**Kick-off: underwater ROV with two manipulator arms**

Offshore and harbour inspection contractors keep sending divers down for small jobs: turning a valve, fetching a sensor, clearing a line. They want one tethered vehicle, launched by two people from a small boat, that looks and then does the work. We plan 12 a year. It is a premium product; reliability counts for more than price.

**Needs**
- Sea water to 300 m, IP68.
- Each hand holds 2 kg, 700 mm from its shoulder, and turns to suit the work. It takes objects up to 80 mm across and grips with 120 N.
- Arms and hands keep their hold if power fails. A fault in one arm must not stop the vehicle.
- Thrust of 150 N ahead and 80 N upward.
- Within 10° of level in every working posture, loaded, and within 10 N of neutral.
- Live picture from level to 40° down, lights, and a scanning sonar with a clear view.

**Fits**
- Existing tether: 9 mm, one 400 V DC pair that also carries data, and an earth core. The stop button stays at the surface.
- On board: 44 V, 1,100 W in all.
- With the arms hanging: 1,000 mm long and 600 mm wide. The vehicle itself is at most 550 mm high. Mass up to 50 kg.
- It stands unaided on deck with its arms stowed.
- The arm package comes off in one piece with hand tools.

**Shop**
We have lathes, machining centres, a plate router, saws and a bench for electronics. Regular suppliers do printing, moulding, casting, vacuum forming, sheet metal, welding, anodising and circuit boards.

The designer's answer:

## What the arms ask of a small vehicle

Two arms strong enough for 2 kg weigh about 8 kg each, and about 4.6 kg each in water. Lift, trim and power follow from that. The load cases are:

- 30 bar on every dry room.
- One arm stretched level with 2 kg in the hand.
- Both arms reaching ahead, which tips the vehicle.
- All thrusters and both arms running at once.

## Arms under the nose, foam wherever there is room

| Choice | Taken | Why the other loses |
|---|---|---|
| Arm mounting | Skid under the frame, shoulders at its nose | Arms halfway along the frame's flanks would stand in the level thrusters' jets |
| Lift | 22 litres of foam in pods, keel and skid | The pods' 9.1 litres lift 9.1 × (1.025 − 0.21) = 7.4 kg; the arms alone need 9.2 kg |
| Dry rooms | Air at 1 bar behind O-rings | Oil filling needs a compensator and hoses; at 30 bar, thin walls are enough |
| Elbow drive | Along the upper arm, through mitre gears | Across the elbow, a drive nearly 70 mm long beside a 48 mm link makes over 110 mm; the fork is 68 mm |
| Pitch control | None | A third upright thruster adds 3.3 A × 44 V = 145 W, and the power is already used up |

Four level thrusters stand at 27° and 33° to the centreline, and two stand upright. Each gives about 52 N, an estimate to be tested. Ahead that makes 2 × 52 × (cos 27° + cos 33°) = 180 N, and upward 104 N. The upright pair sits 116 mm off centre, so it also gives 12 Nm of roll.

Power: thrusters 6 × 145 W, arms 2 × 88 W, lamps, sensors and computer about 50 W. The sum is about 1,095 W.

## Six joints from two drives

Six axes let a hand be placed and turned freely within the joints' ranges: shoulder pitch, swing, upper arm roll, elbow, wrist bend and wrist roll. From swing axis to fingertip the arm measures 376 + 100 + 133 + 198 = 807 mm.

The need below takes estimated link masses at their middles and 2 kg at the palm, with no help from buoyancy. For the shoulder: (1.9 × 0.24 + 0.5 × 0.43 + 1.3 × 0.54 + 1.1 × 0.68 + 2 × 0.76) × 9.81 ≈ 36 Nm.

| Axis | Need, Nm | Motor × ratio, Nm | Rated / peak, Nm |
|---|---|---|---|
| Shoulder pitch, swing | 36 | 0.36 × 160 = 58 | 40 / 64 |
| Arm roll, elbow | 13 | 0.36 × 100 = 36 | 20 / 37 |
| Wrist bend | 9 | 0.2 × 100 = 20 | 12 / 20 |
| Wrist roll | about 2, load 100 mm off centre | 20 | 12 / 20 |

The gap between motor torque and rated torque covers gear losses. Strain wave gears give these ratios in one flat stage and leave the middle open for wires. Crossed roller bearings carry each output. The arm roll has two side by side, because it bears the bending of the whole arm. A spring-applied 0.5 Nm brake on each rotor holds at least 0.5 × 100 = 50 Nm without power.

Each drive is a cartridge that slides into its link, seals with one O-ring and is held by radial screws on the wet side of that ring.

## A hand that locks itself

A geared motor turns an M8 spindle. Its nut swings two levers, and four-bar links keep the fingers parallel to 100 mm of opening. With a fifth of the torque getting through the thread, the nut pulls 0.9 × 2π × 0.2 / 0.00125 = 905 N. At the linkage's weakest position that leaves about 145 N at the fingers. The same friction holds the grip when power fails.

## Keeping out 30 bar

The electronics cans are 84 mm across, with a 2.4 mm wall at the thinnest. Hoop stress is 3 × 42 / 2.4 = 53 MPa, low for 6061-T6. Even an endless tube of that section would buckle only at 2 × 69,000 × (2.4 / 81.6)³ / 0.91 = 3.9 MPa, and the caps stiffen this one. The drives' flat covers bear more: 1.24 × 3 × (33 / 4.5)² = 200 MPa as freely supported plates, of about 276; their notched rims are still to be worked out. The thrusters are flooded, with sealed stators and water-lubricated bushes, so they need no shaft seals.

## Making twelve a year

No piece repeats often enough to pay for an injection mould.

| Pieces | Material | Process and what it asks |
|---|---|---|
| Side plates, skid sides | HDPE | Routed from 12 mm sheet; rounded inside corners |
| Upper deck, spine, can cradles and straps | PP | Routed flat, edges drilled in a jig |
| Skid deck | 6061-T6 | Milled from 15 mm plate, pockets from one face |
| Crossmembers, ballast bar | 6061-T6 | Sawn, drilled, tapped |
| Fairings | ABS | Vacuum formed; 3° draft |
| Floats | Rigid foam | Milled from blocks in steps |
| Ducts, guards, propellers, thruster brackets, gear cases | PA12 | Powder printed; free shape, no tools |
| Cans, camera tube, drive housings | 6061-T6 | Turned; seal lands reached from an open end |
| Shoulder, fork, elbow link, forearm | 6061-T6 | Milled, round seats bored or turned |
| Elbow and finger shafts | Titanium grade 2 | Turned, flats or hexagons milled |
| Gripper body, palm, outer links | Acetal | Milled |
| Bushes | Phenolic laminate | Turned; run in water |

Bought: motors, gear sets, bearings, brakes, seals, mitre gears, glands, plugs, lamps, sonar, camera module, tilt actuator, converter, computer, lead and anodes.

## One tether, two cans, no loose loops

The tether plugs into the right can, where a converter makes 44 V. Its moulded stop sits in a clamp bolted through the upper deck to a steel plate, so the plug takes no pull. A link cable feeds the left can.

Each can supplies three thrusters, a lamp and one arm, each behind its own fuse. Each arm has its own CAN bus, so a short in an arm leaves the thrusters talking. Four wires run from board to board through the joints' centres. Where they cross the sea, at shoulder and elbow, they are a jacketed cable between glands.

## Building and service

1. Build and run in each joint drive on the bench.
2. Join the arm from shoulder to hand, threading wires as it grows.
3. Hang the level thrusters on the upper deck, set cans and camera on it, then add side plates, upright thrusters and crossmembers.
4. Bolt on the skid with its arms, plug them in, and fit skid float and lead.
5. Clamp the tether; fit pod floats, fairings and sonar.

To take the arms off, undo the skid float's four screws, unplug two connectors and draw them up through the skid deck, and undo six M6 and two M5 screws.

## Check against the brief

| Target | Verdict |
|---|---|
| 300 m, IP68 | To be tested under pressure |
| 2 kg at 700 mm | Met by the joints: 36 of 40 Nm at full reach |
| 80 mm, 120 N grip | Opening met, 100 mm; force about 145 N, to be tested |
| Hold without power | Met: twelve brakes, at least 50 Nm against 36, and self-locking spindles |
| Arm fault isolated | Own fuse and bus, but not shown: whether the fuse blows before the converter's 25 A supply sags is to be worked out and tested |
| 150 N ahead, 80 N up | 180 and 104 N by estimate, but the rear pair runs in reverse to push ahead; to be tested |
| Within 10° of level | **Missed** with arms ahead and nothing to balance them, or with a loaded arm out to the side |
| Within 10 N of neutral | Estimated 2 N light with empty hands; to be trimmed in water. **Missed** with loaded hands: up to 2 × 9.81 − 2 = 18 N heavy with one, and 2 × 2 × 9.81 − 2 = 37 N with both |
| Picture to 40° down, lights, sonar | Lights met, two of 12 W. Sonar met: its transducer starts 120 + 6 + 34 − 128 = 32 mm above the side plates. Picture **missed in part**: the camera tilts 45°, but at 40° down the skid's nose stands in the lower half of the view. The camera must move forward; how far follows from its lens |
| 44 V, 1,100 W | About 1,095 W by sum, with each arm held to 2 A; too close to call, to be tested |
| 1,000 × 600 × 550 mm | Met with the hands shut or open fore and aft: at most about 890 × 540 × 537 mm. **Missed** with them wide open sideways: about 640 mm wide, so the manual must have them shut, or turned fore and aft, before a narrow passage. Will that do for the buyer? |
| 50 kg | Budget 35 kg; the pieces add up to nearer 42 kg; to be weighed |
| Stands on deck | Met on a flat deck, with the arms laid aft before landing and the hands shut: the weight then lies an estimated 210 mm behind the runners' toes, the skid sides are 185 mm deep, and the shoulder covers clear the deck by 51 mm. Sides of 135 mm would leave 1 mm, and any fitting on the deck would touch. Whether 51 mm is enough on a boat is to be tested; 550 − 537 = 13 mm are still free |
| Arm package off in one piece | Met, with hand tools |
| Existing tether, stop button at the surface | Plug and clamp met: 9 mm, three cores, 3 A of 5 A. A modem takes the data off the 400 V pair, which the button cuts. Voltage drop and data rate over the full length are to be worked out |
| Reliability in sea water | Not shown: the life of seals, mitre gears and anodes is to be worked out |
| Cost | Not costed |

Weak spots, all still open:

- **Pitch.** Both arms at work ahead dip the nose by an estimated 26°, and fully stretched by 54°. Loads are carried under the frame, or one arm swings aft to balance the other. Staying within 10° would take tan 54° / tan 10° = 7.8 times the height of lift over weight with empty hands, and more with loads: too much for this frame. Does the buyer accept the tilt, ahead and sideways, or want a larger vehicle? A load weighs the same under either: may the thrusters carry it, or must it get a float of its own?
- **Roll.** One empty arm straight out to the side asks (36 − 2 × 0.76 × 9.81) × 4.6 / 8 = 12 Nm in water. That is all the upright pair gives, with one of the two in reverse, so it isn't shown to hold even that, and it holds no load there. How far the frame rights itself within 10° must be worked out.
- **Elbow play.** Tooth backlash of 0.2 mm at 25 mm radius and dowel play of 0.04 mm at 9.75 mm add up to 0.7°, or 5 mm at the fingertips. Does the buyer's work allow that?
- **Elbow cable.** Fully folded, it bends on 5 to 6 diameters where 7.5 are advised. It needs a cable made for that bend, or an elbow that folds less than 130°.
- **On deck.** The arms are tried one at a time and unloaded, since both straight ahead almost tip it. At zero depth the computer lets only one arm reach ahead; the heel it then stands is to be tested.
- **Lifting.** Two people lift it by the frame, or by a sling on four eyes. These are the end holes of the side plates' top rails, 10 mm wide for 8 mm shackles; the rails' other holes, of 7 mm, would not take the pin. With about 8 kg of water in its pods the vehicle weighs some 50 kg. If two eyes carry it all and a jerk doubles the load, each bears 50 × 2 × 9.81 / 2 = 490 N, and the 9 mm of plate above it shears at 490 / (2 × 9 × 12) = 2.3 MPa, low for HDPE. Short legs would bend the plates inward, so the sling, which isn't in the model yet, needs legs of 1 m. The eyes are still to be proof-loaded for the vehicle with water in its pods.

The model that follows doesn't have the camera's new place yet. It can't be released before that is in it, the sling eyes have borne their proof load, the open points above are settled, and the buyer has answered on tilt, load, width and play.

design.py (build123d, millimetres) builds the pieces and their assembly, and ends with product, the parts list, where each made piece names the folder of its shop programs. Its other words: bodies: what moves as one, the first standing still; joins: how the copies of a body hold; joints: a tree, each at 0 in the pose drawn; stops: copies that meet at the end of a range; loops: pins that close a linkage; couples: gears, screws, belts and cables; order: each copy with the way it comes from, and how far; show: about six seconds of the product at work; yearly: how many are made in a year; spec: the ratings, loads, sizes and flows of such a product; drives: what moves each axis; tools: tool points with their payload; balances: it walks, flies, swims or balances; harnesses: wires and cables with their ends, holds and runs, cut to length; tolerances: datums, sizes and fits that matter, by piece. Part 1 of 4:

FILE: design.py
"""Tethered inspection ROV with six thrusters and a skid that carries two six-axis electric arms."""
from collections import defaultdict, namedtuple
from contextlib import contextmanager
from dataclasses import dataclass, replace
from functools import cache
from math import acos, asin, atan, cos, degrees, pi, radians, sin, tan

from build123d import *


# ---------------------------------------------------------------- sizes: frame
HALF_WIDTH, PLATE, PLATE_EDGE = 195, 12, 3
INNER = HALF_WIDTH - PLATE
DECK_Z, DECK_T = 659.3, 15
FRAME_H, FRAME_END, SKID_H = 288, 325, 185   # the skid keeps the stowed arms 51 off the deck
SHELF_H, SHELF_T = 160, 15                   # top of the upper deck over the skid deck
SHELF_Z = DECK_Z + SHELF_H
SHELF_SCREWS = (-285, -95, 95, 285)
SKID_SCREWS = (-180, -80, 150, 255)
BAR_Y, BAR_W, BAR_H, BAR_SCREW_X = (-152, 110, 255), 20, 15, 150
BAR_HOLLOWS = (10, *range(42, 140, 15))
RAIL_HOLE, RAIL_PITCH, SLING_EYE = 7, 22, 10  # the end holes of the side plates' top rails take the sling's shackles
LIMITER_D, LIMITER_FLANGE = 9, 1
ANODES = [(x, BAR_Y[2]) for x in (-105, -35, 35, 105)]
HANGER_Y, HANGER_H = -247, 30                # the screw that hangs the skid from the front post
POD_IN, POD_OUT, POD_REAR, POD_END, POD_H = 43, 144, 176, 314, 120
POD_NOSE, POD_EDGE, POD_WALL, POD_DRAFT, POD_NOTCH_Y = 84, 7, 2, 3, -135
POD_GAP, FLOAT_GAP = 0.5, POD_WALL + 1.8
FLOAT_STEPS, FLOAT_TOP, FLOAT_SPLIT = (20, 40, 60, 80, 100), POD_H - POD_WALL - 0.2, 30
POD_FLARE, FLOAT_END = (-228, -190), 202     # the front pods widen behind the lamps; no foam lies in the tail
WASH, FLOAT_SEAT = 62, 32                    # half the width of the upright thrusters' jets; foam under a float's washer
KEEL_TIP, KEEL_W, KEEL_H, KEEL_FOOT, KEEL_SCREW, KEEL_NOTCH = (48, -245), 280, 132, 27, 26, 28
SKID_RAIL, FLOAT_CLEAR, FLOAT_PLUG = 30, 70, 13  # the skid's top rail; foam over its soles, and in the upper deck's windows
SKID_FLOAT_H, SKID_FLOAT_TAIL, SKID_FLOAT_SCREWS = SKID_H - DECK_T - FLOAT_CLEAR, 75, ((56, -227), (100, -153.5))
BALLAST, BALLAST_PITCH, BALLASTS = (50, 50, 25), 52, 6  # lead blocks that trim the arms' weight
BALLAST_Y, BALLAST_H, BALLAST_AFT = 311, -22, 15  # underside of their crossmember, and how far aft of it they lie
SKID_BOLTS = [(y, -DECK_T / 2) for y in SKID_SCREWS] + [(BALLAST_Y, BALLAST_H + BAR_H / 2)]
BALLAST_X = [(k - (BALLASTS - 1) / 2) * BALLAST_PITCH for k in range(BALLASTS)]
BAY_X, BAY_R = 120, 66                       # scallop for the upright thruster
SPINE_T, SPINE_Y, SPINE_SCREWS = 12, (-92, 312), (-70, 205, 295)
PILLARS, PILLAR_D = ((93, -185), (93, -94), (145, 130), (145, 215)), 10
SONAR_Y, SONAR_FOOT, SONAR_SCREW = -35, 6, 22
LAMP = (166, -300, SHELF_Z + 10)
LAMP_SCREWS, LAMP_LEAD = (26, 50), 38        # behind the lamp's head
CAMERA, CAMERA_TILT = (0, -190, SHELF_Z + 36), 14
CAMERA_D, CAMERA_BACK, CAMERA_FRONT, CAMERA_PORT = 42, 26, 142, -8
TILT_SCREWS, TILT_LEAD = ((19, 8), (34, 8)), (27, 22)
TETHER_D = 9
TETHER_CLAMP_Y, TETHER_CLAMP_L, TETHER_CLAMP_H, TETHER_PLATE = 331, 28, 16, 6
TETHER_WAIST, TETHER_SQUEEZE, TETHER_BOOT = (16, 12.5, 4.2), 0.6, 60  # the stop's seat (width, height, corner), what the clamp takes off its height, its bend restrictor
TETHER_SCREWS = [(x, y) for x in (-12, 12) for y in (-8, 8)]

# ---------------------------------------------------------------- sizes: thrusters
DUCT_D, DUCT_BORE, DUCT_HALF, PROP_D = 114, 104, 27, 100
PROP_PITCH = 60                              # takes 0.37 Nm at 3000 rpm, and gives about 52 N
BLADE = [(10, 20, 4), (24, 26, 3.2), (38, 28, 2.4), (51, 29, 2.4)]  # radius, chord and thickness
MOTOR_CAN_D, THRUSTER_TAIL, THRUSTER_LEAD = 42, 150, 100
PAD_H, PAD_Z = 60, 45
PAD_SCREWS = [(x, PAD_Z + z) for x in (-12, 12) for z in (-10, 10)]
STATOR_LEAD, CONTROLLER_Z = (0, 10.5, 74), 96
WELL_D, WELL_H = 32, 6                       # potting well round the solder joints of the speed controller
DUCT_LOCK, CAN_LOCK, BELL_PIN = 56, 69.5, 9.5
THRUST_D, COLLAR_Z, THRUSTER_ANODE = 15, 63.1, (0, -11)  # each thrust face bears 0.36 MPa
GUARD_T, GUARD_EAR, GUARD_EARS = 6, 57, (135, 315)
LEVEL_THRUSTERS = {"front": (97, -272, 27), "rear": (93, 272, 147)}  # x, y, heading of the tail from +y
UPRIGHT_X, UPRIGHT_H = 116, 240              # plumb, so that all their thrust lifts or rolls: 12 Nm
BRACKET_SCREW_Y, BRACKET_SCREW_H, BRACKET_WEB = 72, 218, 3.4

# ---------------------------------------------------------------- sizes: electronics cans
CAN_X, CAN_Y, CAN_H, CAN_L = 60, 115, 47, 160
CAN_D, CAN_BORE, CAP_LIP, CAP_T, CAP_SCREW = 84, 76, 4, 13, 9
PORT_R, HUB_BOARD_D, HUB_POST_R, HUB_POST = 27, 72, 30, 55
PORTS = {"upright": 0, "sensor": 45, "link": 90, "lamp": 135, "nose": 180, "front": 225, "arm": 270, "rear": 315}  # from outboard, over the top
CAP_SCREWS, HUB_POSTS = [22.5 + 90 * k for k in range(4)], [67.5 + 90 * k for k in range(4)]
END_PORT, UNIT_SCREW, EARTH_STUD, EARTH_H = 24, 22, (-17, -22), 25
CRADLE_Y, CRADLE_SCREW, STRAP_EAR = (145, 245), 47.5, 30
CABLE_D, LINK_D, LINK_THREAD = 5.7, 8, 14

# ---------------------------------------------------------------- sizes: arms
SHOULDER = (218, -368, DECK_Z - 59)          # where the pitch and swing axes cross
PITCH_FACE, SWING_FACE, ARM_OFFSET = 76, 55, 10
BARREL_D, BLOCK_R, BARREL_L, BLOCK_H = 82, 42, 95, 44
FOOT_SCREWS = [(x, z) for x in (-35, 35) for z in (26, 74)]
FOOT_DOWELS = [(-35, 50), (35, 50)]
ARM_PORT, ARM_VENT, SWING_VENT = (14, 68), (20, 40), (27, 72)
PITCH_RECESS, SWING_RECESS = (17, 60), (17, 80)
BRACKET_R, BRACKET_BASE, CHEEK_T, LID_T = 38, 18, 12, 8
LID_SCREWS = [(-47, -19), (-47, 19)]
SOCKET_AT, SOCKET_FLOOR, COLLAR_D, COLLAR_END, NECK_SCREW = SWING_FACE - ARM_OFFSET, 40.5, 66, 56, 50.5
NECK_D, NECK_BORE, NECK_WIRE = 56, 38, 14
ROLL_FACE, ELBOW_FACE, FORK_TOP, ELBOW = 102, 260, 282, 376  # down the upper arm from the swing axis
TUBE_D, TUBE_SEAT, TUBE_FROM, TUBE_TO, BAND_D, RING_D = 70, 67, 121, 226, 74, 71
BAND_W, BAND_SLIT, BAND_LUG, BAND_SCREW = 8, 3.2, 6, 41  # clamp bands: width, slit, half the width over the lugs, radius of the screw
FORK_NECK, FORK_W, FORK_GAP, FORK_DEPTH, FORK_END, FORK_WINDOW = 62, 68, 58, 43, 27, 48
FORK_SCREWS = [(x, y) for x in (-18, 18) for y in (-14, 14)]
FORK_PILOT, FORK_SPIGOT, BRIDGE_HALF = 36, 4, 14  # the neck's spigot, H7/g6, and half the depth of the bridge
FORK_PAD, FORK_RECESS = 1.5, 1.5
SHAFT_D, SHAFT_BORE, SHAFT_FLATS, SHAFT_TIP, SHAFT_FLATS_END = 16, 8, 13, 20, 35
# The mitre gears run in a case full of marine grease; their flanks bear 785 MPa at the rated torque and 1070 at the peak
MITRE_MODULE, MITRE_TEETH, MITRE_FACE, MITRE_BACKLASH = 2.5, 20, 12, 0.2
MITRE_DISH, MITRE_BACK, PINION_BACK, MITRE_PCD = 22, 28, 34, 19.5
MITRE_PIN_PLAY = 0.04                        # the dowels are pressed into the link, and slip through the wheel
PINION_HUB, PINION_NOSE = 24, 22             # the gear case's lips run on these
GEAR_GAP, GEAR_WALL, GEAR_FLOOR, GEAR_LIP = 0.4, 1.3, 13.9, 0.4  # gear case: room round the teeth, wall, its floors from the apex, play at the lips
GEAR_TAB, GEAR_SCREWS = 2.5, ((-14, 42), (14, 42))
LINK_L, LINK_W, WRIST_FACE, STRAP_UNDER = 100, 48, 31, 44
LINK_WAIST, LINK_SLOT, LINK_BOSS = 27, 13, 27  # between the gears
BUSH_D, BUSH_FLANGE, SLEEVE_D, SLEEVE_SEAT = 19, 25, 12, 10  # elbow pivots
BUSH_PLAY = 0.2                              # pressing takes 0.08 of it, and swelling in water 0.04
SLEEVE_L, STRAP_CLAMP, STRAP_SCREW = FORK_W / 2 - MITRE_BACK + 0.1, 68, 7.5
FOREARM_D, FOREARM_SEAT, WRIST_D, WRIST_FROM, HAND_FACE, FOREARM_WIRE = 72, 69, 78, 79, 127, 12
FOREARM_RIBS, RIB_D, RIB_W = (52, 58, 64), 72.8, 3
FOREARM_RECESS, FOREARM_HOLLOWS = (-16, 22), (-18, 18)
GRIP_D, GRIP_CAP, GRIP_BASE, GRIP_SNOUT = 76, 21, 36, 75   # along the hand from the hub's face
GRIP_T, GRIP_SLOT, GRIP_FLOOR, PALM_FROM, PALM_TO, PALM_W = 36, 22, 66, 108, 128, 34
GRIP_SCREWS = [(x, y) for x in (-7, 7) for y in (-23, 23)]
PALM_SCREWS, PALM_SEAM, GRIP_EDGE, GRIP_RINGS = (112, 121), 0.8, 3, (7, 13)
PIVOT, HEEL, GRIP_LINK, FINGER_L, FINGER_W = (27, 92), (17, -16), 52, 54, 12
LEVER, LEVER_LEAD, LEVER_T, SPINDLE_PITCH = 14.5, 37.5, 8, 1.25
NUT_FRONT, NUT_BACK = 5, 4                   # the grip nut's faces from its pins
NUT_RELIEF_D, NUT_RELIEF = 10, 1             # recess in its back for the spindle's run-out
FINGER_SHAFT, FINGER_HEX, LEVER_PIN = 12, 10, 5  # for 19 Nm on each lever
SPINDLE_TRACK, SPINDLE_SEAL, SPINDLE_SEAL_Z = 10, 16, 70.5
STOP_R, STOP_AT, STOP_SWING, STOP_PROUD = 27.5, 135, 163, 3  # the pin that ends each roll joint's travel
SWING_CLEAR = 16                             # the controller pitches an arm aft past the skid only when it is swung out this far
RANGES = {"shoulder pitch": (-100, 100), "shoulder swing": (-20, 100), "arm roll": (-160, 160),
          "elbow": (0, 130), "wrist bend": (-90, 90), "wrist roll": (-160, 160)}
POSE = {"right": (-18, 3, -2, 81, -28, 27, 1), "left": (20, 25, 82, 5, 83, -46, 38)}
SIDES = {"right": -1, "left": 1}

# ---------------------------------------------------------------- sizes: joint cartridges
SLIP, PRESS, RUN = 0.04, 0.08, 0.08          # on diameter: g6 in H7, a pressed bush, a running fit
LIP, LOCK_Z, HUB_PROUD, BEARING_Z = 2, 6, 6, 6.5  # z runs inward from the face of the nose
SEAL_W, SEAL_BACK = 4, 4.2                   # the shaft seal's width, and the shoulder behind it
CORD, GROOVE_DEEP, GROOVE_W, NOSE_GROOVE = 1.5, 1.2, 2.1, 9.8
STEP, STEP_Z, LEAD_IN = 0.4, 8.1, 0.5        # a bore is a step wider at its screw holes, so that the O-ring passes them untouched
END_TURNS, STATOR_D, CASE_D, SHIELD_T = 3, 45, 48, 2
ROTOR_SHAFT, ROTOR_BORE, ROTOR_FLAT, WIRE_TUBE, WIRE_BORE, WIRE_TUBE_Z = 12, 9, 5.5, 8, 6, 11
GLAND_ROOM, GLAND_Z, JOINT_CABLE = 15, 1, 3.9
DISC_T, CUP_BOSS, CUP_SCREWS, CUP_PINS = 1.5, 2.5, [22.5 + 45 * k for k in range(8)], (0, 180)
CUP_PIN_PLAY = 0.1                           # the dowels are pressed into the hub, and slip through clamp disc and flexspline
RING_NIP, SPACER_GAP = 0.05, 0.2             # hub and spacer end short, so that their screws clamp the output bearing's rings
BRAKE_D, BRAKE_L, BRAKE_PCD, SOLENOID_H = 34, 4, 28, 7
BOARD_D, BOARD_T, BOARD_GAP, GRIP_BOARD_GAP, POST_R, LEAD_R = 56, 1.6, 7, 6, 19.5, 19
MAGNET_TRACK, OUTPUT_MAGNET = 15, 12         # middle radius of the rotor's magnet ring; diameter of the output's
ROTOR_SENSOR, OUTPUT_SENSOR = 17, 8.3        # radii at which the board reads them, in 48 and in 38 to 73 mT
POSTS, BRAKE_SCREWS, HUB_SCREWS, HUB_PINS = (45, 225), (135, 315), (45, 135, 225, 315), (90, 270)
COVER_T = {17: 4.5, 20: 5.5}                 # for 30 bar
COVER_NOTCHES, COVER_NOTCH, COVER_RIM = 6, (6, 5.2), 1.5  # for a hook or face spanner: how many, length and width, the rim left under them
STACK, WRIST_STACK = 10, 6                   # length of the motors' laminations


@dataclass(frozen=True)
class Cartridge:
    """The sizes that differ between the two joint drives."""
    size: int
    bore: float          # of the link that takes it
    flange: float
    hub: float
    hub_pcd: float
    hub_screw: int
    bearing: tuple       # crossed rollers: bore, outside, width
    gear: float          # outside of the circular spline
    gear_w: float
    gear_pcd: float
    cup: float           # outside of the flexspline
    cup_l: float
    cup_bore: float
    cup_pcd: float
    cup_screw: int
    cup_pin_pcd: float
    locks: int           # radial screws that hold it in its link
    screws: int          # through the circular spline
    gear_pins: tuple     # angles of the dowels beside them
    gear_pin_l: int
    ratio: int
    rows: int = 1        # output bearings, side by side

    @property
    def tag(self): return f"{self.size}{' long' * (self.rows - 1)}"
    @property
    def bearing_end(self): return BEARING_Z + self.rows * self.bearing[2]
    @property
    def nose_end(self): return self.bearing_end - 1.5
    @property
    def cup_z(self): return self.bearing_end + DISC_T
    @property
    def cup_screw_l(self): return 2 * self.cup_screw + 2
    @property
    def gear_end(self): return self.cup_z + self.cup_l + 0.5
    @property
    def gear_pin_z(self): return self.gear_end - 0.2 - self.gear_pin_l
    @property
    def case_z(self): return self.gear_end + SHIELD_T
    @property
    def lock_angles(self): return [k * 360 / self.locks for k in range(self.locks)]
    @property
    def gear_angles(self): return [(k + 0.5) * 360 / self.screws for k in range(self.screws)]

    def tail(self, stack): return self.case_z + case_length(stack) + BRAKE_L


def case_length(stack):
    return stack + 2 * END_TURNS + 4


# The splines have the pilots and bolt circles of CSD-17 and CSF-20 component sets
SIZE17 = Cartridge(17, 64, 66.8, 40, 26, 4, (25, 41, 8), 60, 6.5, 54, 43, 12.5, 11, 19.5, 4, 21, 4, 8, (45, 225), 20, 100)
SIZE20 = Cartridge(20, 74, 80, 50, 32, 5, (30, 55, 10), 70, 7.5, 62, 51, 25, 16, 24, 5, 26, 6, 6, (15, 135, 255), 32, 160)
LONG17 = replace(SIZE17, rows=2)             # the arm roll carries the bending of the whole arm
RATINGS = [(SIZE20, 40, 64, 30)] * 2 + [(SIZE17, 20, 37, 45)] * 2 + [(SIZE17, 12, 20, 60)] * 2  # from the shoulder out: Nm rated and peak, degrees a second

# ---------------------------------------------------------------- modelling helpers
PITCH = {2: 0.4, 2.5: 0.45, 3: 0.5, 4: 0.7, 5: 0.8, 6: 1, 8: 1.25, 10: 1.5, 14: 1.5}  # coarse, but for the M14 gland
CLEAR = {2: 2.4, 2.5: 2.9, 3: 3.4, 4: 4.5, 5: 5.5, 6: 6.6}
UP = (Align.CENTER, Align.CENTER, Align.MIN)
CUT = Mode.SUBTRACT
X, Y, Z = Vector(1, 0, 0), Vector(0, 1, 0), Vector(0, 0, 1)
Bore = namedtuple("Bore", "at along d depth through tap tap_depth sink counter ream", defaults=(False, 0, 0, 0, None, False))


def polar(r, angle, z=0.0):
    return Vector(r * cos(radians(angle)), r * sin(radians(angle)), z)


def frame(origin, z, x=None):
    return Plane(origin=origin, z_dir=z, x_dir=x).location


def outline(points, plane=Plane.XY):
    """A closed sketch through corners (u, v); a third number rounds the corner, or chamfers it if negative."""
    corners = []
    for before, here, after in zip(points[-1:] + points[:-1], points, points[1:] + points[:1]):
        p, size = Vector(*here[:2]), here[2] if len(here) > 2 else 0
        a, b = (Vector(*before[:2]) - p).normalized(), (Vector(*after[:2]) - p).normalized()
        half = radians(a.get_angle(b)) / 2
        back = size / tan(half) if size > 0 else -size
        middle = p + (a + b).normalized() * (size / sin(half) - size) if size > 0 else None
        corners.append((p + a * back, middle, p + b * back))
    with BuildSketch(plane) as sketch:
        with BuildLine():
            for (start, middle, end), following in zip(corners, corners[1:] + corners[:1]):
                if middle is not None:
                    ThreePointArc(start, middle, end)
                elif (end - start).length > 1e-6:
                    Line(start, end)
                if (following[0] - end).length > 1e-6:
                    Line(end, following[0])
        make_face()
    return sketch.sketch


def section(points):
    """Half the section of a turned piece, as (radius, z) corners."""
    return outline(points, Plane.XZ)


def disc(d, plane=Plane.XY, at=(0, 0), bore=0):
    with BuildSketch(plane) as sketch:
        with Locations(at):
            Circle(d / 2)
            if bore:
                Circle(bore / 2, mode=CUT)
    return sketch.sketch


def oblong(u0, u1, v0, v1, r=0, plane=Plane.XY):
    return outline([(u0, v0, r), (u1, v0, r), (u1, v1, r), (u0, v1, r)], plane)


def both_ends(half):
    return half + [(-u, *rest) for u, *rest in reversed(half)]


def level(z):
    return Plane.XY.offset(z)


def across(x):
    return Plane.YZ.offset(x)


def groove(r, z, deep=GROOVE_DEEP, wide=GROOVE_W):
    """Corners of an O-ring groove in a spigot of radius r, in the order of rising z."""
    floor = r + SLIP / 2 - deep
    return [(r, z), (floor, z), (floor, z + wide), (r, z + wide)]


def stepped(r):
    """Corners of a bore from its mouth, past the screw holes, and down a cone to the O-ring's land."""
    return [(r + STEP + 0.2, LIP), (r + STEP, LIP + 0.5), (r + STEP, STEP_Z + 0.1), (r, STEP_Z + 1.2)]


def relief(r, floor, z0, z1):
    """Corners of a long recess that takes weight out of a wall."""
    return [(r, z0), (floor, z0), (floor, z1), (r, z1)]


def tapped(at, along, m, deep, through=False):
    return Bore(Vector(at), Vector(along), round(m - PITCH[m], 2), deep if through else deep + 1.6 * PITCH[m], through, m, deep)


def clearance(at, along, m, deep, sunk=None, counter=None):
    """A screw's through hole; sunk: how far a countersunk head lies under the face; counter: (diameter, depth)."""
    return Bore(Vector(at), Vector(along), CLEAR[m], deep, True, sink=0 if sunk is None else 2.24 * m + 2 * sunk, counter=counter)


def plain(at, along, d, deep, through=True, ream=False):
    return Bore(Vector(at), Vector(along), d, deep, through, ream=ream)


def pin_hole(at, along, d, deep, through=True):
    """Reamed, with a chamfer that leads the pin in."""
    return Bore(Vector(at), Vector(along), d, deep, through, sink=d + 0.6, ream=True)


def drilled(blank, holes):
    """The blank with its holes; both stay on the piece for its programs."""
    cutters = []
    for h in holes:
        r = h.d / 2
        if h.tap:
            side = [(h.tap / 2, 0), (h.tap / 2, h.tap_depth)] + ([] if h.through else [(r, h.tap_depth), (r, h.depth)])
        elif h.sink:
            side = [(h.sink / 2, 0), (r, h.sink / 2 - r), (r, h.depth)]
        elif h.counter:
            side = [(h.counter[0] / 2, 0), (h.counter[0] / 2, h.counter[1]), (r, h.counter[1]), (r, h.depth)]
        else:
            side = [(r, 0), (r, h.depth)]
        cutters.append(drill_shape((*side, (0, h.depth + (0 if h.through else 0.6 * r)), (0, 0))).moved(frame(h.at, h.along)))
    with BuildPart() as p:
        add(blank)
        add(cutters, mode=CUT)
    part = p.part
    part.blank, part.holes = blank, holes
    return part


@cache
def drill_shape(points):
    with BuildPart() as p:
        revolve(section(list(points)), Axis.Z)
    return p.part.solid()


def pilot_room(d, deep, mouth, along):
    """A milled bore for a sealed spigot, with a 30 degree lead-in for its O-ring."""
    r = d / 2
    return drill_shape(((r + LEAD_IN, 0), (r, LEAD_IN / tan(radians(30))), (r, deep), (0, deep), (0, 0))).moved(frame(mouth, along))


def arc_slot(plane, r, middle, swing, width):
    with BuildSketch(plane) as sketch:
        with BuildLine(mode=Mode.PRIVATE) as arc:
            CenterArc((0, 0), r, middle - swing, 2 * swing)
        SlotArc(arc.edge(), width)
    return sketch.sketch


def stop_track(middle, z):
    """The arc in which a roll joint's stop pin runs."""
    return arc_slot(level(z), STOP_R, middle, STOP_SWING, 4.6)


def make_ring(bore, outside, length):
    with BuildPart() as p:
        extrude(disc(outside, bore=bore), length)
    return p.part


# ---------------------------------------------------------------- standard parts
def make_screw(standard, d, length):
    r, tip = d / 2, 0.12 * d
    shank = [(0, -length), (r, -length, -tip)]
    if standard == "ISO4762":
        head, top = {2: 3.8, 2.5: 4.5, 3: 5.5, 4: 7, 5: 8.5, 6: 10}[d] / 2, d
        points = shank + [(r, 0), (head, 0), (head, top, -0.1 * d), (0, top)]
    elif standard == "ISO10642":
        top = 0
        points = shank + [(r, -0.62 * d), (1.12 * d, 0), (0, 0)]
    elif standard == "ISO7380":
        head, top = {3: 5.7, 4: 7.6, 5: 9.5, 6: 10.5}[d] / 2, 0.55 * d
        points = shank + [(r, 0), (head, 0), (head, 0.15 * top), (0.7 * head, top, 0.5 * d), (0, top)]
    else:
        head, top = 0.95 * d, 0.8 * d
        points = [(0, -length), (0.2 * r, -length), (r, 0.8 * d - length), (r, 0), (head, 0), (head, top, 0.3 * d), (0, top)]
    with BuildPart() as p:
        revolve(section(points), Axis.Z)
        with BuildSketch(level(top)):
            RegularPolygon((0.4 if standard == "ISO4762" else 0.32) * d, 6, major_radius=False)
        extrude(amount=-0.4 * d, mode=CUT)
    return p.part


def make_dowel(d, length):
    with BuildPart() as p:
        revolve(section([(0, 0), (d / 2, 0, -0.3), (d / 2, length, -0.3), (0, length)]), Axis.Z)
    return p.part


def make_grooved_pin(d, length, centre=True):
    """ISO 8742, grooved in its middle third, or ISO 8745, in its first half. The ridges are drawn as a plain band"""
    z0, z1 = (length / 3, 2 * length / 3) if centre else (0.6, length / 2)
    with BuildPart() as p:
        revolve(section([(0, 0), (d / 2, 0, -0.3), *relief(d / 2, (d + PRESS) / 2, z0, z1), (d / 2, length, -0.3), (0, length)]), Axis.Z)
    return p.part


def make_o_ring(bore, cord):
    with BuildPart() as p:
        Torus((bore + cord) / 2, cord / 2)
    return p.part


def make_lock_nut():
    with BuildPart() as p:
        with BuildSketch():
            RegularPolygon(5, 6, major_radius=False)
        extrude(amount=5.2)
        Cylinder(4.6, 7, align=UP)
        Cylinder(3, 7, align=UP, mode=CUT)
    return p.part


def make_joint_gland():
    """Sunk in a hub, it squeezes the cable's jacket."""
    with BuildPart() as p:
        with BuildSketch():
            RegularPolygon(5, 6, major_radius=False)
            Circle(JOINT_CABLE / 2, mode=CUT)
        extrude(amount=3)
        revolve(section([(JOINT_CABLE / 2, -6), (5, -6, -0.8), (5, 0), (7, 0), (7, 1), (JOINT_CABLE / 2, 1)]), Axis.Z)
    return p.part


SOCKET_L, PLUG_END = 14, 32                  # of a wet-mate connector, from the bulkhead


def make_bulkhead_socket():
    with BuildPart() as p:
        with BuildSketch():
            RegularPolygon(7, 6, major_radius=False)
        extrude(amount=5)
        revolve(section([(0, -8), (5, -8, -0.8), (5, 0), (6, 0), (6, SOCKET_L, -0.6), (0, SOCKET_L)]), Axis.Z)
    return p.part


def make_cable_plug():
    """Moulded on its cable; the locking sleeve screws onto the socket's M12 x 1."""
    with BuildPart() as p:
        revolve(section([(6, 7), (8, 7, -0.5), (8, 20, -1), (6.5, 20), (5.5, PLUG_END), (0, PLUG_END), (0, SOCKET_L), (6, SOCKET_L)]), Axis.Z)
    return p.part


def make_pencil_anode():
    with BuildPart() as p:
        revolve(section([(0, -5), (1.5, -5, -0.4), (1.5, 0), (3, 0), (3, 16, 1), (0, 16)]), Axis.Z)
        extrude(oblong(-4, 4, -0.5, 0.5, plane=level(16)), -1.5, mode=CUT)
    return p.part


def make_penetrator(bore=CABLE_D, m=10):
    with BuildPart() as p:
        with BuildSketch():
            RegularPolygon(m / 2 + 2, 6, major_radius=False)
            Circle(m / 2, mode=CUT)
        extrude(amount=6)
        revolve(section([(bore / 2, -8), (m / 2, -8, -0.8), (m / 2, 0), (m / 2 + 1.5, 0), (m / 2 + 1.5, 18, -1.5), (bore / 2, 18)]), Axis.Z)
    return p.part


def make_vent_plug():
    with BuildPart() as p:
        with BuildSketch():
            RegularPolygon(7, 6, major_radius=False)
        extrude(amount=6)
        extrude(disc(10), -8)
    return p.part


STANDOFFS = {2.5: (4, 3), 3: (5, 5)}         # across the flats, length of the stud


def make_standoff(m, length):
    flats, stud = STANDOFFS[m]
    with BuildPart() as p:
        with BuildSketch():
            RegularPolygon(flats / 2, 6, major_radius=False)
        extrude(amount=length)
        extrude(disc(m), -stud)
        extrude(disc(m, level(length)), -min(9, length - 1.5), mode=CUT)
    return p.part


# ---------------------------------------------------------------- joint cartridge
def make_nose(c):
    """Carries the shaft seal and the output bearing, and closes the link."""
    r, seal, track, seat = (c.bore - SLIP) / 2, c.hub / 2 + 3.5, c.hub / 2 + 0.25, c.bearing[1] / 2
    with BuildPart() as p:
        revolve(section([(seal, 0, -0.4), (c.flange / 2, 0, -0.5), (c.flange / 2, LIP), (r + STEP, LIP), (r + STEP, STEP_Z - 0.3), (r, STEP_Z + 0.4), *groove(r, NOSE_GROOVE), (r, c.nose_end, -0.4),
                         (seat, c.nose_end, -0.3), (seat, BEARING_Z), (seat - 2.5, BEARING_Z), (seat - 2.5, SEAL_BACK + 0.5), (track, SEAL_BACK + 0.5), (track, SEAL_BACK), (seal, SEAL_BACK)]), Axis.Z)
    return drilled(p.part, [tapped(polar(c.bore / 2 + STEP, a, LOCK_Z), polar(-1, a), 3, 6 + STEP) for a in c.lock_angles]
                   + [tapped(polar(c.gear_pcd / 2, a, c.nose_end), -Z, 3, 9.8 if c.size == 17 else 7.5) for a in c.gear_angles]
                   + [pin_hole(polar(c.gear_pcd / 2, a, c.nose_end), -Z, 3, c.nose_end - c.gear_pin_z + 0.8, False) for a in c.gear_pins]
                   + [pin_hole(polar(STOP_R, STOP_AT), Z, 4, 5.8, False)] * (c.size == 17))


def make_hub(c):
    """The output: pilot and seal track in front, bearing seat and the flexspline's pilot behind; in the middle the cable's gland and the wire tube's seat.
    The seal goes on last, heel first from the sea side, over a tapered fitting sleeve that covers the O-ring's groove and is drawn off again."""
    r, seat, end = (c.hub - SLIP) / 2, c.bearing[0] / 2, c.bearing_end - RING_NIP
    pilot, tip, tube = c.cup_bore / 2 - 0.01, c.cup_z + CUP_BOSS - 0.2, (WIRE_TUBE + SLIP) / 2
    with BuildPart() as p:
        revolve(section([(GLAND_ROOM / 2, -HUB_PROUD, -0.5), (r - 0.3, -HUB_PROUD), (r, 0.8 - HUB_PROUD), *groove(r, -4.8),
                         (r, SEAL_BACK + 0.2, -0.2), (c.bearing[1] / 2 - 3.5, SEAL_BACK + 0.2), (c.bearing[1] / 2 - 3.5, 6),
                         (seat + 2, 6), (seat + 2, BEARING_Z), (seat, BEARING_Z), (seat, end, -0.3), (pilot, end), (pilot, tip, -0.3), (tube, tip, -0.3),
                         (tube, WIRE_TUBE_Z), (WIRE_BORE / 2, WIRE_TUBE_Z), (WIRE_BORE / 2, GLAND_Z), (GLAND_ROOM / 2, GLAND_Z)]), Axis.Z)
    return drilled(p.part, [tapped(polar(c.hub_pcd / 2, a, -HUB_PROUD), Z, c.hub_screw, 8.2 if c.size == 17 else 7.5) for a in HUB_SCREWS]
                   + [pin_hole(polar(c.hub_pcd / 2, a, -HUB_PROUD), Z, 4, 5, False) for a in HUB_PINS]
                   + [tapped(polar(c.cup_pcd / 2, a, end), -Z, c.cup_screw, c.cup_screw_l - 2.8) for a in CUP_SCREWS]
                   + [plain(polar(c.cup_pin_pcd / 2, a, end), -Z, 2.5, 5, False, True) for a in CUP_PINS]
                   + [tapped((0, 0, GLAND_Z), Z, 10, 6.3)] * (c.rows == 1))


def hub_holes(c, place, deep, sunk=None):
    """Screw holes of a link that sits on a hub, and those for the two pins that carry the torque; place is the cartridge's frame in the link."""
    at = lambda angle, z: (place * Pos(polar(c.hub_pcd / 2, angle, z))).position
    inward = Plane(place).z_dir
    return ([clearance(at(a, -HUB_PROUD - deep), inward, c.hub_screw, deep, sunk) for a in HUB_SCREWS]
            + [pin_hole(at(a, -HUB_PROUD), -inward, 4.05, deep) for a in HUB_PINS])


def cup_holes(c, deep):
    """Eight screws hold 46 or 92 Nm by friction, and two dowels stand between them."""
    return [clearance(polar(c.cup_pcd / 2, a), Z, c.cup_screw, deep) for a in CUP_SCREWS] + [plain(polar(c.cup_pin_pcd / 2, a), Z, 2.5 + CUP_PIN_PLAY, deep, ream=True) for a in CUP_PINS]


def gear_holes(c, z, deep):
    """Screws and dowels of the circular spline; the dowels carry its torque when the sea's pressure unloads the screws."""
    return [clearance(polar(c.gear_pcd / 2, a, z), Z, 3, deep) for a in c.gear_angles] + [plain(polar(c.gear_pcd / 2, a, z), Z, 3, deep, ream=True) for a in c.gear_pins]


def make_clamp_disc(c):
    """Clamps the output bearing's inner ring between hub and flexspline."""
    return drilled(make_ring(c.cup_bore + 0.1, c.bearing[0] + 4, DISC_T), cup_holes(c, DISC_T))


def make_gear_spacer(c):
    """Clamps the output bearing's outer ring, and centres the circular spline and the motor on it."""
    r, seat, gear, cup = c.bore / 2 - 0.3, c.bearing[1] / 2 + 0.02, c.gear / 2 + 0.02, c.cup / 2 + 0.7
    foot, lip, face = c.nose_end + SPACER_GAP, c.bearing_end + 2.1, c.gear_end - c.gear_w
    waist = relief(r, c.gear_pcd / 2 + 2.7, foot + 1.5, face - 1.5)
    if c.size == 17:
        inside = [(cup, lip), (seat - 1.5, lip), (seat - 1.5, c.bearing_end)]
    else:
        inside = [*relief(cup, c.gear_pcd / 2 - 2.7, face - 2, lip + 1), (cup, c.bearing_end)]
    with BuildPart() as p:
        revolve(section([(seat, foot, -0.3), (r, foot, -0.4), *waist, (r, c.case_z + 2, -0.4), (gear, c.case_z + 2, -0.3), (gear, face), (cup, face), *inside, (seat, c.bearing_end)]), Axis.Z)
    return drilled(p.part, gear_holes(c, foot, face - foot))


def make_bearing_ring(sizes, outer):
    bore, outside, width = sizes
    middle = (bore + outside) / 2
    return make_ring(middle + 0.1, outside, width) if outer else make_ring(bore, middle, width)


def make_flexspline(c):
    bore, boss, r = c.cup_bore / 2, c.cup_pcd / 2 + 4.3, c.cup / 2
    with BuildPart() as p:
        revolve(section([(bore, 0), (boss, 0), (boss, 0.8), (r, 0.8, 1), (r, c.cup_l), (r - 0.5, c.cup_l), (r - 0.5, c.cup_l - 6.5), (r - 0.9, c.cup_l - 7), (r - 0.9, 1.7),
                         (boss, 1.7), (boss, CUP_BOSS), (bore, CUP_BOSS)]), Axis.Z)
    return drilled(p.part, cup_holes(c, CUP_BOSS))


def make_circular_spline(c):
    return drilled(make_ring(c.cup + 0.2, c.gear, c.gear_w), gear_holes(c, 0, c.gear_w))


def make_keyed_disc(d, length):
    """A disc whose bore has the rotor shaft's flat: wave generator or brake wheel."""
    with BuildPart() as p:
        extrude(disc(d, bore=ROTOR_SHAFT + SLIP), length)
        extrude(oblong(ROTOR_FLAT + 0.03, 7, -3.5, 3.5), length)
    return p.part


def make_motor_shield(c):
    with BuildPart() as p:
        revolve(section([(8, 0), (c.gear / 2, 0, -0.3), (c.gear / 2, SHIELD_T, -0.3), (11, SHIELD_T), (11, 5, -0.3), (9.02, 5, -0.3), (9.02, 1), (8, 1)]), Axis.Z)
    return drilled(p.part, [clearance(polar(c.gear_pcd / 2, a), Z, 3, SHIELD_T) for a in c.gear_angles])


def make_motor_case(c, stack=STACK):
    bore, end = STATOR_D / 2 + 0.02, case_length(stack)
    with BuildPart() as p:
        revolve(section([(bore, 0, -0.4), (c.gear / 2, 0, -0.3), (c.gear / 2, 3, -0.3), (CASE_D / 2, 3), (CASE_D / 2, end, -0.5), (8, end),
                         (8, end - 1), (9.02, end - 1), (9.02, end - 3.5, -0.3), (bore, end - 3.5)]), Axis.Z)
    return drilled(p.part, [clearance(polar(c.gear_pcd / 2, a), Z, 3, 3) for a in c.gear_angles]
                   + [tapped(polar(POST_R, a, end), -Z, 2.5, 3.5, True) for a in POSTS]
                   + [tapped(polar(BRAKE_PCD / 2, a, end), -Z, 2.5, 3.5, True) for a in BRAKE_SCREWS]
                   + [plain((0, LEAD_R, end), -Z, 5, 3.5)])


def make_stator(stack):
    """Laminations between potted end windings."""
    back, end = END_TURNS + stack, 2 * END_TURNS + stack
    with BuildPart() as p:
        revolve(section([(14.5, 0), (21.5, 0, 1), (21.5, END_TURNS), (STATOR_D / 2, END_TURNS), (STATOR_D / 2, end, -0.6), (14.5, end),
                         (14.5, back), (13.5, back), (13.5, END_TURNS), (14.5, END_TURNS)]), Axis.Z)
    return p.part


def make_rotor_shaft(stack):
    """z = 0 at the front of the shield. Flats drive the wave generator and the brake wheel."""
    r, bore, case_end = ROTOR_SHAFT / 2, ROTOR_BORE / 2, SHIELD_T + case_length(stack)
    end = case_end + BRAKE_L + 1.5
    with BuildPart() as p:
        revolve(section([(bore, -6), (r, -6, -0.3), (r, 5), (7, 5), (7, case_end - 5), (r, case_end - 5), (r, end, -0.3), (bore, end, -0.3)]), Axis.Z)
        extrude(oblong(ROTOR_FLAT, 8, -5, 5, plane=level(-6)), 5.5, mode=CUT)
        extrude(oblong(ROTOR_FLAT, 8, -5, 5, plane=level(end)), -BRAKE_L, mode=CUT)
    return p.part


def make_wire_tube(c, stack=STACK):
    """Turns with the hub, and runs in a bush at the rotor shaft's end: it keeps the wires off that shaft, and carries the output's magnet."""
    return make_ring(WIRE_BORE, WIRE_TUBE, c.tail(stack) + 5.5 - WIRE_TUBE_Z)


def make_brake_coil():
    """Base ring and solenoid. Its spring drops a pin between the wheel's teeth when the current fails; the pin is drawn pulled back."""
    r = BRAKE_D / 2
    with BuildPart() as p:
        extrude(disc(BRAKE_D, bore=23), 1.5)
        extrude(oblong(-3, 3, -r - 1, -11.5), BRAKE_L)
        extrude(oblong(-4.5, 4.5, -r - 12, -r - 0.5, 1), SOLENOID_H)
        extrude(disc(2, Plane.XZ.offset(11), (0, 2.5)), 1)
    return drilled(p.part, [clearance(polar(BRAKE_PCD / 2, a), Z, 2.5, 1.5) for a in BRAKE_SCREWS])


def make_brake_wheel():
    with BuildPart() as p:
        add(make_keyed_disc(21, 2))
        with PolarLocations(10.5, 8):
            Box(4, 4, 2, align=UP, mode=CUT)
    return p.part


def make_motor_magnet():
    """A ring with as many poles as the motor, on a steel hub whose lip lies on the shaft's end."""
    bore, inside, outside = (ROTOR_SHAFT + SLIP) / 2, MAGNET_TRACK - 1.4, MAGNET_TRACK + 1.4
    with BuildPart() as p:
        revolve(section([(bore, -0.9), (7.5, -0.9), (7.5, 0), (outside, 0), (outside, 4.3), (inside, 4.3), (inside, 0.8), (7.5, 0.8), (7.5, 1.4), (5, 1.4), (5, 1), (bore, 1)]), Axis.Z)
    return p.part


def make_output_magnet():
    """Two poles across, so that it gives the joint's angle at power-up; its lip lies on the wire tube's end.
    The rotor's ring strays 2 mT into its sensor, and it 9 mT into the rotor's; a table of both angles, taken at the run-in."""
    bore, r = (WIRE_TUBE + SLIP) / 2, OUTPUT_MAGNET / 2
    with BuildPart() as p:
        revolve(section([(bore, 0, -0.3), (r, 0), (r, 3, -0.3), (WIRE_BORE / 2, 3, 0.4), (WIRE_BORE / 2, 2.5), (bore, 2.5)]), Axis.Z)
    return p.part


def make_drive_board():
    """Notches pass the bus, motor and brake wires to the plugs on top."""
    with BuildPart() as p:
        extrude(disc(BOARD_D, bore=8), BOARD_T)
        for notch in ((22, 32, -5, 5), (-5, 5, 17, 32), (-4, 4, -32, -19)):
            extrude(oblong(*notch, r=1.5), BOARD_T, mode=CUT)
        with Locations(*[polar(POST_R, a) for a in POSTS]):
            Cylinder(1.35, BOARD_T, align=UP, mode=CUT)
    return p.part


def cover_seat(c, end):
    """Corners of a link's rear mouth, from the bore outward: relief, fine thread, O-ring land."""
    r = c.bore / 2
    return [(r, end - 12.5), (r + 0.8, end - 12.5), (r + 0.8, end - 10.5), (r + 0.5, end - 10.5), (r + 0.5, end - 4.5), (r + 1, end - 4.5), (r + 1, end - 0.6), (r + 1.3, end)]


def cartridge_bore(c, end, face=0, recess=None):
    """Corners of the bore that takes a drive, from its mouth to the cover's; recess: from where to where the wall is thinned."""
    r = c.bore / 2
    return [*[(u, face + z) for u, z in stepped(r)], *(relief(r, r + 2, *recess) if recess else []), *cover_seat(c, end)]


def cartridge_room(c, end, face=0, recess=None):
    return section([(0, face + LIP), *cartridge_bore(c, end, face, recess), (0, end)])


def lock_holes(angles, z, outside, bore):
    """Countersunk radial holes for the screws that hold a spigot."""
    return [clearance(polar(outside / 2, a, z), polar(-1, a), 3, (outside - bore) / 2 + 0.3, sunk=0.25) for a in angles]


def make_rear_cover(c, outside):
    """z = 0 on the link's end face."""
    r, t = c.bore / 2, COVER_T[c.size]
    land = r + 1 - SLIP / 2
    with BuildPart() as p:
        revolve(section([(0, 0), (r - 3.5, 0), (r - 3.5, -10), (r + 0.5, -10, -0.6), (r + 0.5, -6.3), (r - 0.3, -6.3), (r - 0.3, -4.3), (land, -4.3), *groove(land, -3.3),
                         (land, 0), (outside / 2, 0), (outside / 2, t, -1), (0, t)]), Axis.Z)
        with BuildSketch(level(COVER_RIM)):
            with PolarLocations(outside / 2, COVER_NOTCHES):
                RectangleRounded(2 * COVER_NOTCH[0], COVER_NOTCH[1], 2.2)
        extrude(amount=t, mode=CUT)
    return p.part


# ---------------------------------------------------------------- arm links
def make_shoulder_housing(side):
    """Barrel of the pitch drive, with the block that hangs under the deck; the port faces aft (+x)."""
    top = -side * BLOCK_H
    with BuildPart() as p:
        extrude(disc(BARREL_D, level(LIP)), BARREL_L - LIP)
        extrude(outline([(-BLOCK_R, top), (BLOCK_R, top), (BLOCK_R, side * BLOCK_R, BLOCK_R), (-BLOCK_R, side * BLOCK_R, BLOCK_R)], level(16)), 68)
        revolve(cartridge_room(SIZE20, BARREL_L, recess=PITCH_RECESS), Axis.Z, mode=CUT)
    return drilled(p.part, lock_holes(SIZE20.lock_angles, LOCK_Z, BARREL_D, SIZE20.bore)
                   + [tapped((x, top, z), Y * side, 6, 13) for x, z in FOOT_SCREWS]
                   + [plain((x, top, z), Y * side, 5, 8, False, True) for x, z in FOOT_DOWELS]
                   + [tapped((BLOCK_R, -side * ARM_PORT[0], ARM_PORT[1]), -X, 10, 11, True), tapped((BLOCK_R, -side * ARM_VENT[0], ARM_VENT[1]), -X, 4, 13, True)])


PITCH_HUB = frame((-PITCH_FACE, 0, 0), -X, Y)
SWING_HUB = frame((0, -SWING_FACE, 0), Y, X)
BRACKET_IN, BRACKET_OUT, CHEEK_OUT = 0.5 - PITCH_FACE, BRACKET_BASE - PITCH_FACE, SWING_FACE + CHEEK_T
BRACKET_WIRE = BRACKET_OUT + 7
PILOT_DEEP, NECK_LAND, NECK_STEP, NECK_GROOVE = HUB_PROUD - 0.5, NECK_D - 2 * LEAD_IN, 47, 42


def make_shoulder_bracket():
    """An angle: its base sits on the pitch hub, its cheek carries the swing hub."""
    with BuildPart() as p:
        extrude(outline([(BRACKET_IN, -BRACKET_R), (BRACKET_R, -BRACKET_R, BRACKET_R), (BRACKET_R, BRACKET_R, BRACKET_R), (BRACKET_IN, BRACKET_R)],
                        Plane.XZ.offset(SWING_FACE + 0.5)), CHEEK_T - 0.5)
        extrude(outline([(-CHEEK_OUT, -BRACKET_R), (BRACKET_R, -BRACKET_R, BRACKET_R), (BRACKET_R, BRACKET_R, BRACKET_R), (-CHEEK_OUT, BRACKET_R)],
                        across(BRACKET_IN)), BRACKET_OUT - BRACKET_IN)
        extrude(outline([(BRACKET_IN, -CHEEK_OUT), (BRACKET_IN + 10, -CHEEK_OUT), (BRACKET_IN, 10 - CHEEK_OUT)]), BRACKET_R, both=True, mode=CUT)
        add([pilot_room(SIZE20.hub, PILOT_DEEP, (BRACKET_IN, 0, 0), X), pilot_room(SIZE20.hub, PILOT_DEEP, (0, -SWING_FACE - 0.5, 0), -Y)], mode=CUT)
        extrude(disc(52, across(BRACKET_OUT)), -6, mode=CUT)
        for plane, inward, deep in ((across(BRACKET_IN), X, BRACKET_BASE - 2), (Plane.XZ.offset(CHEEK_OUT), Y, CHEEK_T - 2)):
            extrude(arc_slot(plane, 31.7, 0, 100, 8.4), deep, dir=inward, mode=CUT)  # takes weight out of the unloaded rim
    return drilled(p.part, hub_holes(SIZE20, PITCH_HUB, 6) + hub_holes(SIZE20, SWING_HUB, 6)
                   + [plain((HUB_PROUD - PITCH_FACE, 0, 0), X, GLAND_ROOM, 6), plain((0, -CHEEK_OUT, 0), Y, GLAND_ROOM + 3, 6), plain((BRACKET_WIRE, -CHEEK_OUT, 0), Y, 13, CHEEK_T)]
                   + [clearance((x, -SWING_FACE - 0.5, z), -Y, 3, CHEEK_T - 0.5) for x, z in LID_SCREWS])


def make_shoulder_lid():
    """Chamfered cover over the cheek's screws and wires; z = 0 on the cheek."""
    r = BRACKET_R - 1
    with BuildPart() as p:
        extrude(outline([(-64, -r, 6), (r, -r, r), (r, r, r), (-64, r, 6)]), LID_T)
        chamfer(p.faces().sort_by(Axis.Z)[-1].edges(), 5)
        extrude(outline([(-42, -30, 5), (30, -30, 30), (30, 30, 30), (-42, 30, 5)]), LID_T - 1.5, mode=CUT)
        extrude(oblong(BRACKET_WIRE - 6, 0, -6, 6, 4.5), LID_T - 1.5, mode=CUT)
    return drilled(p.part, [tapped((x, y, 0), Z, 3, 5.3) for x, y in LID_SCREWS])

def make_swing_housing():
    """Barrel of the swing drive; the collar (+x) takes the neck."""
    half = COLLAR_D / 2 + 1
    with BuildPart() as p:
        extrude(disc(BARREL_D, level(LIP)), BARREL_L - LIP)
        extrude(outline([(-BLOCK_R, -BLOCK_R, BLOCK_R), (16, -BLOCK_R, 40), (BLOCK_R, -half), (BLOCK_R, half), (16, BLOCK_R, 40), (-BLOCK_R, BLOCK_R, BLOCK_R)],
                        level(SOCKET_AT - half)), 2 * half)
        extrude(disc(COLLAR_D, across(BLOCK_R), (0, SOCKET_AT)), COLLAR_END - BLOCK_R)
        add(pilot_room(NECK_D, COLLAR_END - NECK_STEP, (COLLAR_END, 0, SOCKET_AT), -X), mode=CUT)
        add(pilot_room(NECK_LAND, NECK_STEP - SOCKET_FLOOR, (NECK_STEP, 0, SOCKET_AT), -X), mode=CUT)
        revolve(cartridge_room(SIZE20, BARREL_L, recess=SWING_RECESS), Axis.Z, mode=CUT)
    round_collar = [Vector(0, cos(radians(a)), sin(radians(a))) for a in HUB_SCREWS]
    return drilled(p.part, lock_holes(SIZE20.lock_angles, LOCK_Z, BARREL_D, SIZE20.bore)
                   + [clearance(Vector(NECK_SCREW, 0, SOCKET_AT) + v * COLLAR_D / 2, -v, 3, 5.3, sunk=0.25) for v in round_collar]
                   + [plain((SOCKET_FLOOR, 0, SOCKET_AT + NECK_WIRE), -X, 10, 3.5), tapped((BLOCK_R, *SWING_VENT), -X, 4, 9)._replace(depth=18)])


def make_neck():
    """z runs down the arm from the swing axis."""
    r, land, face, end = (NECK_D - SLIP) / 2, (NECK_LAND - SLIP) / 2, ROLL_FACE - HUB_PROUD, ROLL_FACE - 0.5
    with BuildPart() as p:
        revolve(section([(NECK_BORE / 2, SOCKET_FLOOR, -0.5), (land, SOCKET_FLOOR, -0.6), *groove(land, NECK_GROOVE), (land, NECK_STEP), (r, NECK_STEP + 0.8),
                         *groove(r, 60, 0.8, 2), *groove(r, 66, 0.8, 2), (r, 91), (31.5, 95), (31.5, end, -0.4), (SIZE17.hub / 2, end, -0.5), (SIZE17.hub / 2, face),
                         (5, face), (5, face - 5), (NECK_BORE / 2, face - 5), *relief(NECK_BORE / 2, 25.5, face - 7, COLLAR_END)]), Axis.Z)
        extrude(stop_track(STOP_AT, end), STOP_PROUD, dir=-Z, mode=CUT)
    return drilled(p.part, hub_holes(SIZE17, Pos(0, 0, ROLL_FACE), 5) + [tapped(polar(NECK_D / 2, a, NECK_SCREW), polar(-1, a), 3, 6) for a in HUB_SCREWS])


TUBE_LOCKS = (ROLL_FACE + LOCK_Z, ELBOW_FACE - LOCK_Z)


def make_upper_arm_tube():
    """Takes the roll drive from above and the elbow drive from below."""
    bore, seat, top, end = SIZE17.bore / 2, (TUBE_SEAT - SLIP) / 2, ROLL_FACE + LIP, ELBOW_FACE - LIP
    with BuildPart() as p:
        revolve(section([*[(r, ROLL_FACE + z) for r, z in reversed(stepped(bore))], (seat, top, -0.2), (seat, TUBE_FROM), (TUBE_D / 2, TUBE_FROM), (TUBE_D / 2, TUBE_TO), (seat, TUBE_TO),
                         (seat, end, -0.2), *[(r, ELBOW_FACE - z) for r, z in stepped(bore)], *relief(bore, bore + 1, TUBE_TO - 3, TUBE_FROM + 3)]), Axis.Z)
    return drilled(p.part, [plain(polar(TUBE_SEAT / 2, a, z), polar(-1, a), 3.4, 2) for a in SIZE17.lock_angles for z in TUBE_LOCKS])


def make_upper_collar():
    skirt = TUBE_FROM - BAND_W
    with BuildPart() as p:
        revolve(section([(TUBE_SEAT / 2, ROLL_FACE), (RING_D / 2, ROLL_FACE, -1), (RING_D / 2, skirt), (TUBE_D / 2, skirt), (TUBE_D / 2, TUBE_FROM, -0.3),
                         (TUBE_SEAT / 2, TUBE_FROM, -0.4)]), Axis.Z)
    return drilled(p.part, lock_holes(SIZE17.lock_angles, TUBE_LOCKS[0], RING_D, TUBE_SEAT))


def make_clamp_band():
    """Squeezes a collar's thin skirt onto the tube, and so takes the play out of their fit."""
    with BuildPart() as p:
        with BuildSketch() as band:
            Circle(BAND_D / 2)
            add(oblong(0, BAND_SCREW + 4, -BAND_LUG, BAND_LUG, 1))
            fillet([v for v in band.vertices() if abs(v.center().length - BAND_D / 2) < 0.01 and abs(v.Y) > 1], 1.6)
            Circle((TUBE_D + SLIP) / 2, mode=CUT)
        extrude(amount=BAND_W)
        extrude(oblong(0, BAND_D, -BAND_SLIT / 2, BAND_SLIT / 2), BAND_W, mode=CUT)
    lug = BAND_LUG - BAND_SLIT / 2
    return drilled(p.part, [clearance((BAND_SCREW, BAND_LUG, BAND_W / 2), -Y, 3, lug), tapped((BAND_SCREW, -BAND_LUG, BAND_W / 2), Y, 3, lug, True)])


def make_elbow_neck():
    """A flooded cup over the lower end of the tube; its shoulder sits on the drive's nose, and its spigot centres the fork."""
    floor, spigot, tip = FORK_TOP - 5, (FORK_PILOT - SLIP) / 2, FORK_TOP + FORK_SPIGOT
    with BuildPart() as p:
        revolve(section([(TUBE_SEAT / 2, TUBE_TO, -0.4), (TUBE_D / 2, TUBE_TO, -0.3), (TUBE_D / 2, TUBE_TO + BAND_W), (BAND_D / 2, TUBE_TO + BAND_W, -0.5), (BAND_D / 2, 241, -0.5),
                         (RING_D / 2, 241), (RING_D / 2, ELBOW_FACE + 3, -2), (FORK_NECK / 2, ELBOW_FACE + 3),
                         (FORK_NECK / 2, FORK_TOP, -0.5), (spigot, FORK_TOP), (spigot, tip, -0.5), (16, tip), (16, floor), (28, floor),
                         (28, ELBOW_FACE), (TUBE_SEAT / 2, ELBOW_FACE)]), Axis.Z)
    return drilled(p.part, lock_holes(SIZE17.lock_angles, TUBE_LOCKS[1], RING_D, TUBE_SEAT) + [clearance((x, y, FORK_TOP), -Z, 4, 5) for x, y in FORK_SCREWS])


FORK_H, BRIDGE = ELBOW - FORK_TOP, (36, 48)


def make_elbow_fork():
    """Origin on the elbow axis (x), z up the arm. The bridge under the window carries the shaft's bush."""
    half, deep, top, window = FORK_W / 2, FORK_DEPTH / 2, FORK_NECK / 2, FORK_WINDOW / 2
    with BuildPart() as p:
        extrude(outline(both_ends([(FORK_END, -FORK_END, FORK_END - 2), (deep, 66), (deep, FORK_H)]), Plane.YZ), half, both=True)
        extrude(outline(both_ends([(half, -FORK_END), (half, BRIDGE[0]), (top, 72), (top - 4, FORK_H)]), Plane.XZ), FORK_END, both=True, mode=Mode.INTERSECT)
        extrude(oblong(-FORK_GAP / 2, FORK_GAP / 2, -40, BRIDGE[0], 4.5, Plane.XZ), FORK_END, both=True, mode=CUT)
        extrude(oblong(-window, window, BRIDGE[1], 68, 4.5, Plane.XZ), FORK_END, both=True, mode=CUT)
        for way in (-1, 1):
            extrude(oblong(-window, window, 0, 68, 4.5, Plane.XZ.offset(way * BRIDGE_HALF)), way * deep, mode=CUT)
            extrude(oblong(-18, 18, 71, 90, 3, Plane.XZ.offset(way * deep)), way * FORK_PAD)
            extrude(oblong(-11, 11, 17, 49, 5, across(way * half)), -way * FORK_RECESS, mode=CUT)
        add(pilot_room(FORK_PILOT, FORK_SPIGOT + 0.5, (0, 0, FORK_H), -Z), mode=CUT)
    return drilled(p.part, [plain((0, 0, FORK_H), -Z, BUSH_D, FORK_H - BRIDGE[0], ream=True)._replace(counter=(34, 23)), plain((half, 0, 0), -X, BUSH_D, FORK_W, ream=True)]
                   + [tapped((x, y, FORK_H), -Z, 4, 9) for x, y in FORK_SCREWS] + [tapped((x, way * BRIDGE_HALF, z), -Y * way, 3, 7) for way in (-1, 1) for x, z in GEAR_SCREWS])


def make_bush(bore, outside, length, flange, flange_t, play=RUN + PRESS):
    """A water-lubricated sleeve, pressed in up to its flange (z = 0), which takes the thrust."""
    a, b = (bore + play) / 2, (outside + PRESS) / 2
    with BuildPart() as p:
        revolve(section([(a, -flange_t), (flange / 2, -flange_t), (flange / 2, 0), (b, 0), (b, length, -0.3), (a, length)]), Axis.Z)
    return p.part


def make_pivot_bush():
    """Its flange is faced to leave the link 0.1 of end float."""
    return make_bush(SHAFT_D, BUSH_D, (FORK_W - FORK_GAP) / 2, BUSH_FLANGE, FORK_GAP / 2 - MITRE_BACK - 0.05, BUSH_PLAY)


def make_shaft_bush():
    return make_bush(SHAFT_D, BUSH_D, BRIDGE[1] - BRIDGE[0], BUSH_FLANGE, BRIDGE[0] - PINION_BACK - 0.05, BUSH_PLAY)


def make_pivot_sleeve():
    """The elbow's journal; its spigot centres the mitre wheel on the link, and its shoulder (z = 0) clamps it there."""
    spigot = SLEEVE_D / 2 - 0.01
    with BuildPart() as p:
        revolve(section([(3.2, -SLEEVE_SEAT), (spigot, -SLEEVE_SEAT, -0.5), (spigot, 0), (SHAFT_D / 2, 0, -0.3), (SHAFT_D / 2, SLEEVE_L, -0.3), (3.2, SLEEVE_L)]), Axis.Z)
    return p.part


def make_wire_grommet():
    """Lines the mouth of the elbow shaft, where the cable bends."""
    with BuildPart() as p:
        revolve(section([(3.2, -1.2, 1), (6, -1.2), (6, 0), (SHAFT_BORE / 2 - 0.05, 0), (SHAFT_BORE / 2 - 0.05, 6), (3.2, 6)]), Axis.Z)
    return p.part


def make_elbow_shaft():
    """In the frame of the elbow drive. Hollow for the wires; two flats drive the pinion.
    They run on past it, so that it is set against the bush's flange, and the fork alone fixes the mesh."""
    r, spigot, apex, flange = SHAFT_D / 2, (GLAND_ROOM - SLIP) / 2, ELBOW_FACE - ELBOW, -HUB_PROUD - 4
    with BuildPart() as p:
        revolve(section([(SHAFT_BORE / 2, apex + SHAFT_TIP, -0.8), (r, apex + SHAFT_TIP, -0.5), (r, flange, 1), (18, flange, -0.3), (18, -HUB_PROUD, -0.3), (spigot, -HUB_PROUD),
                         (spigot, -3, -0.4), (SHAFT_BORE / 2, -3, -0.5)]), Axis.Z)
        for way in (-1, 1):
            extrude(oblong(way * SHAFT_FLATS / 2, way * 9, -8, 8, plane=level(apex)), SHAFT_FLATS_END, mode=CUT)
    return drilled(p.part, hub_holes(SIZE17, Pos(), 4))


HALF_TOOTH = 180 / MITRE_TEETH
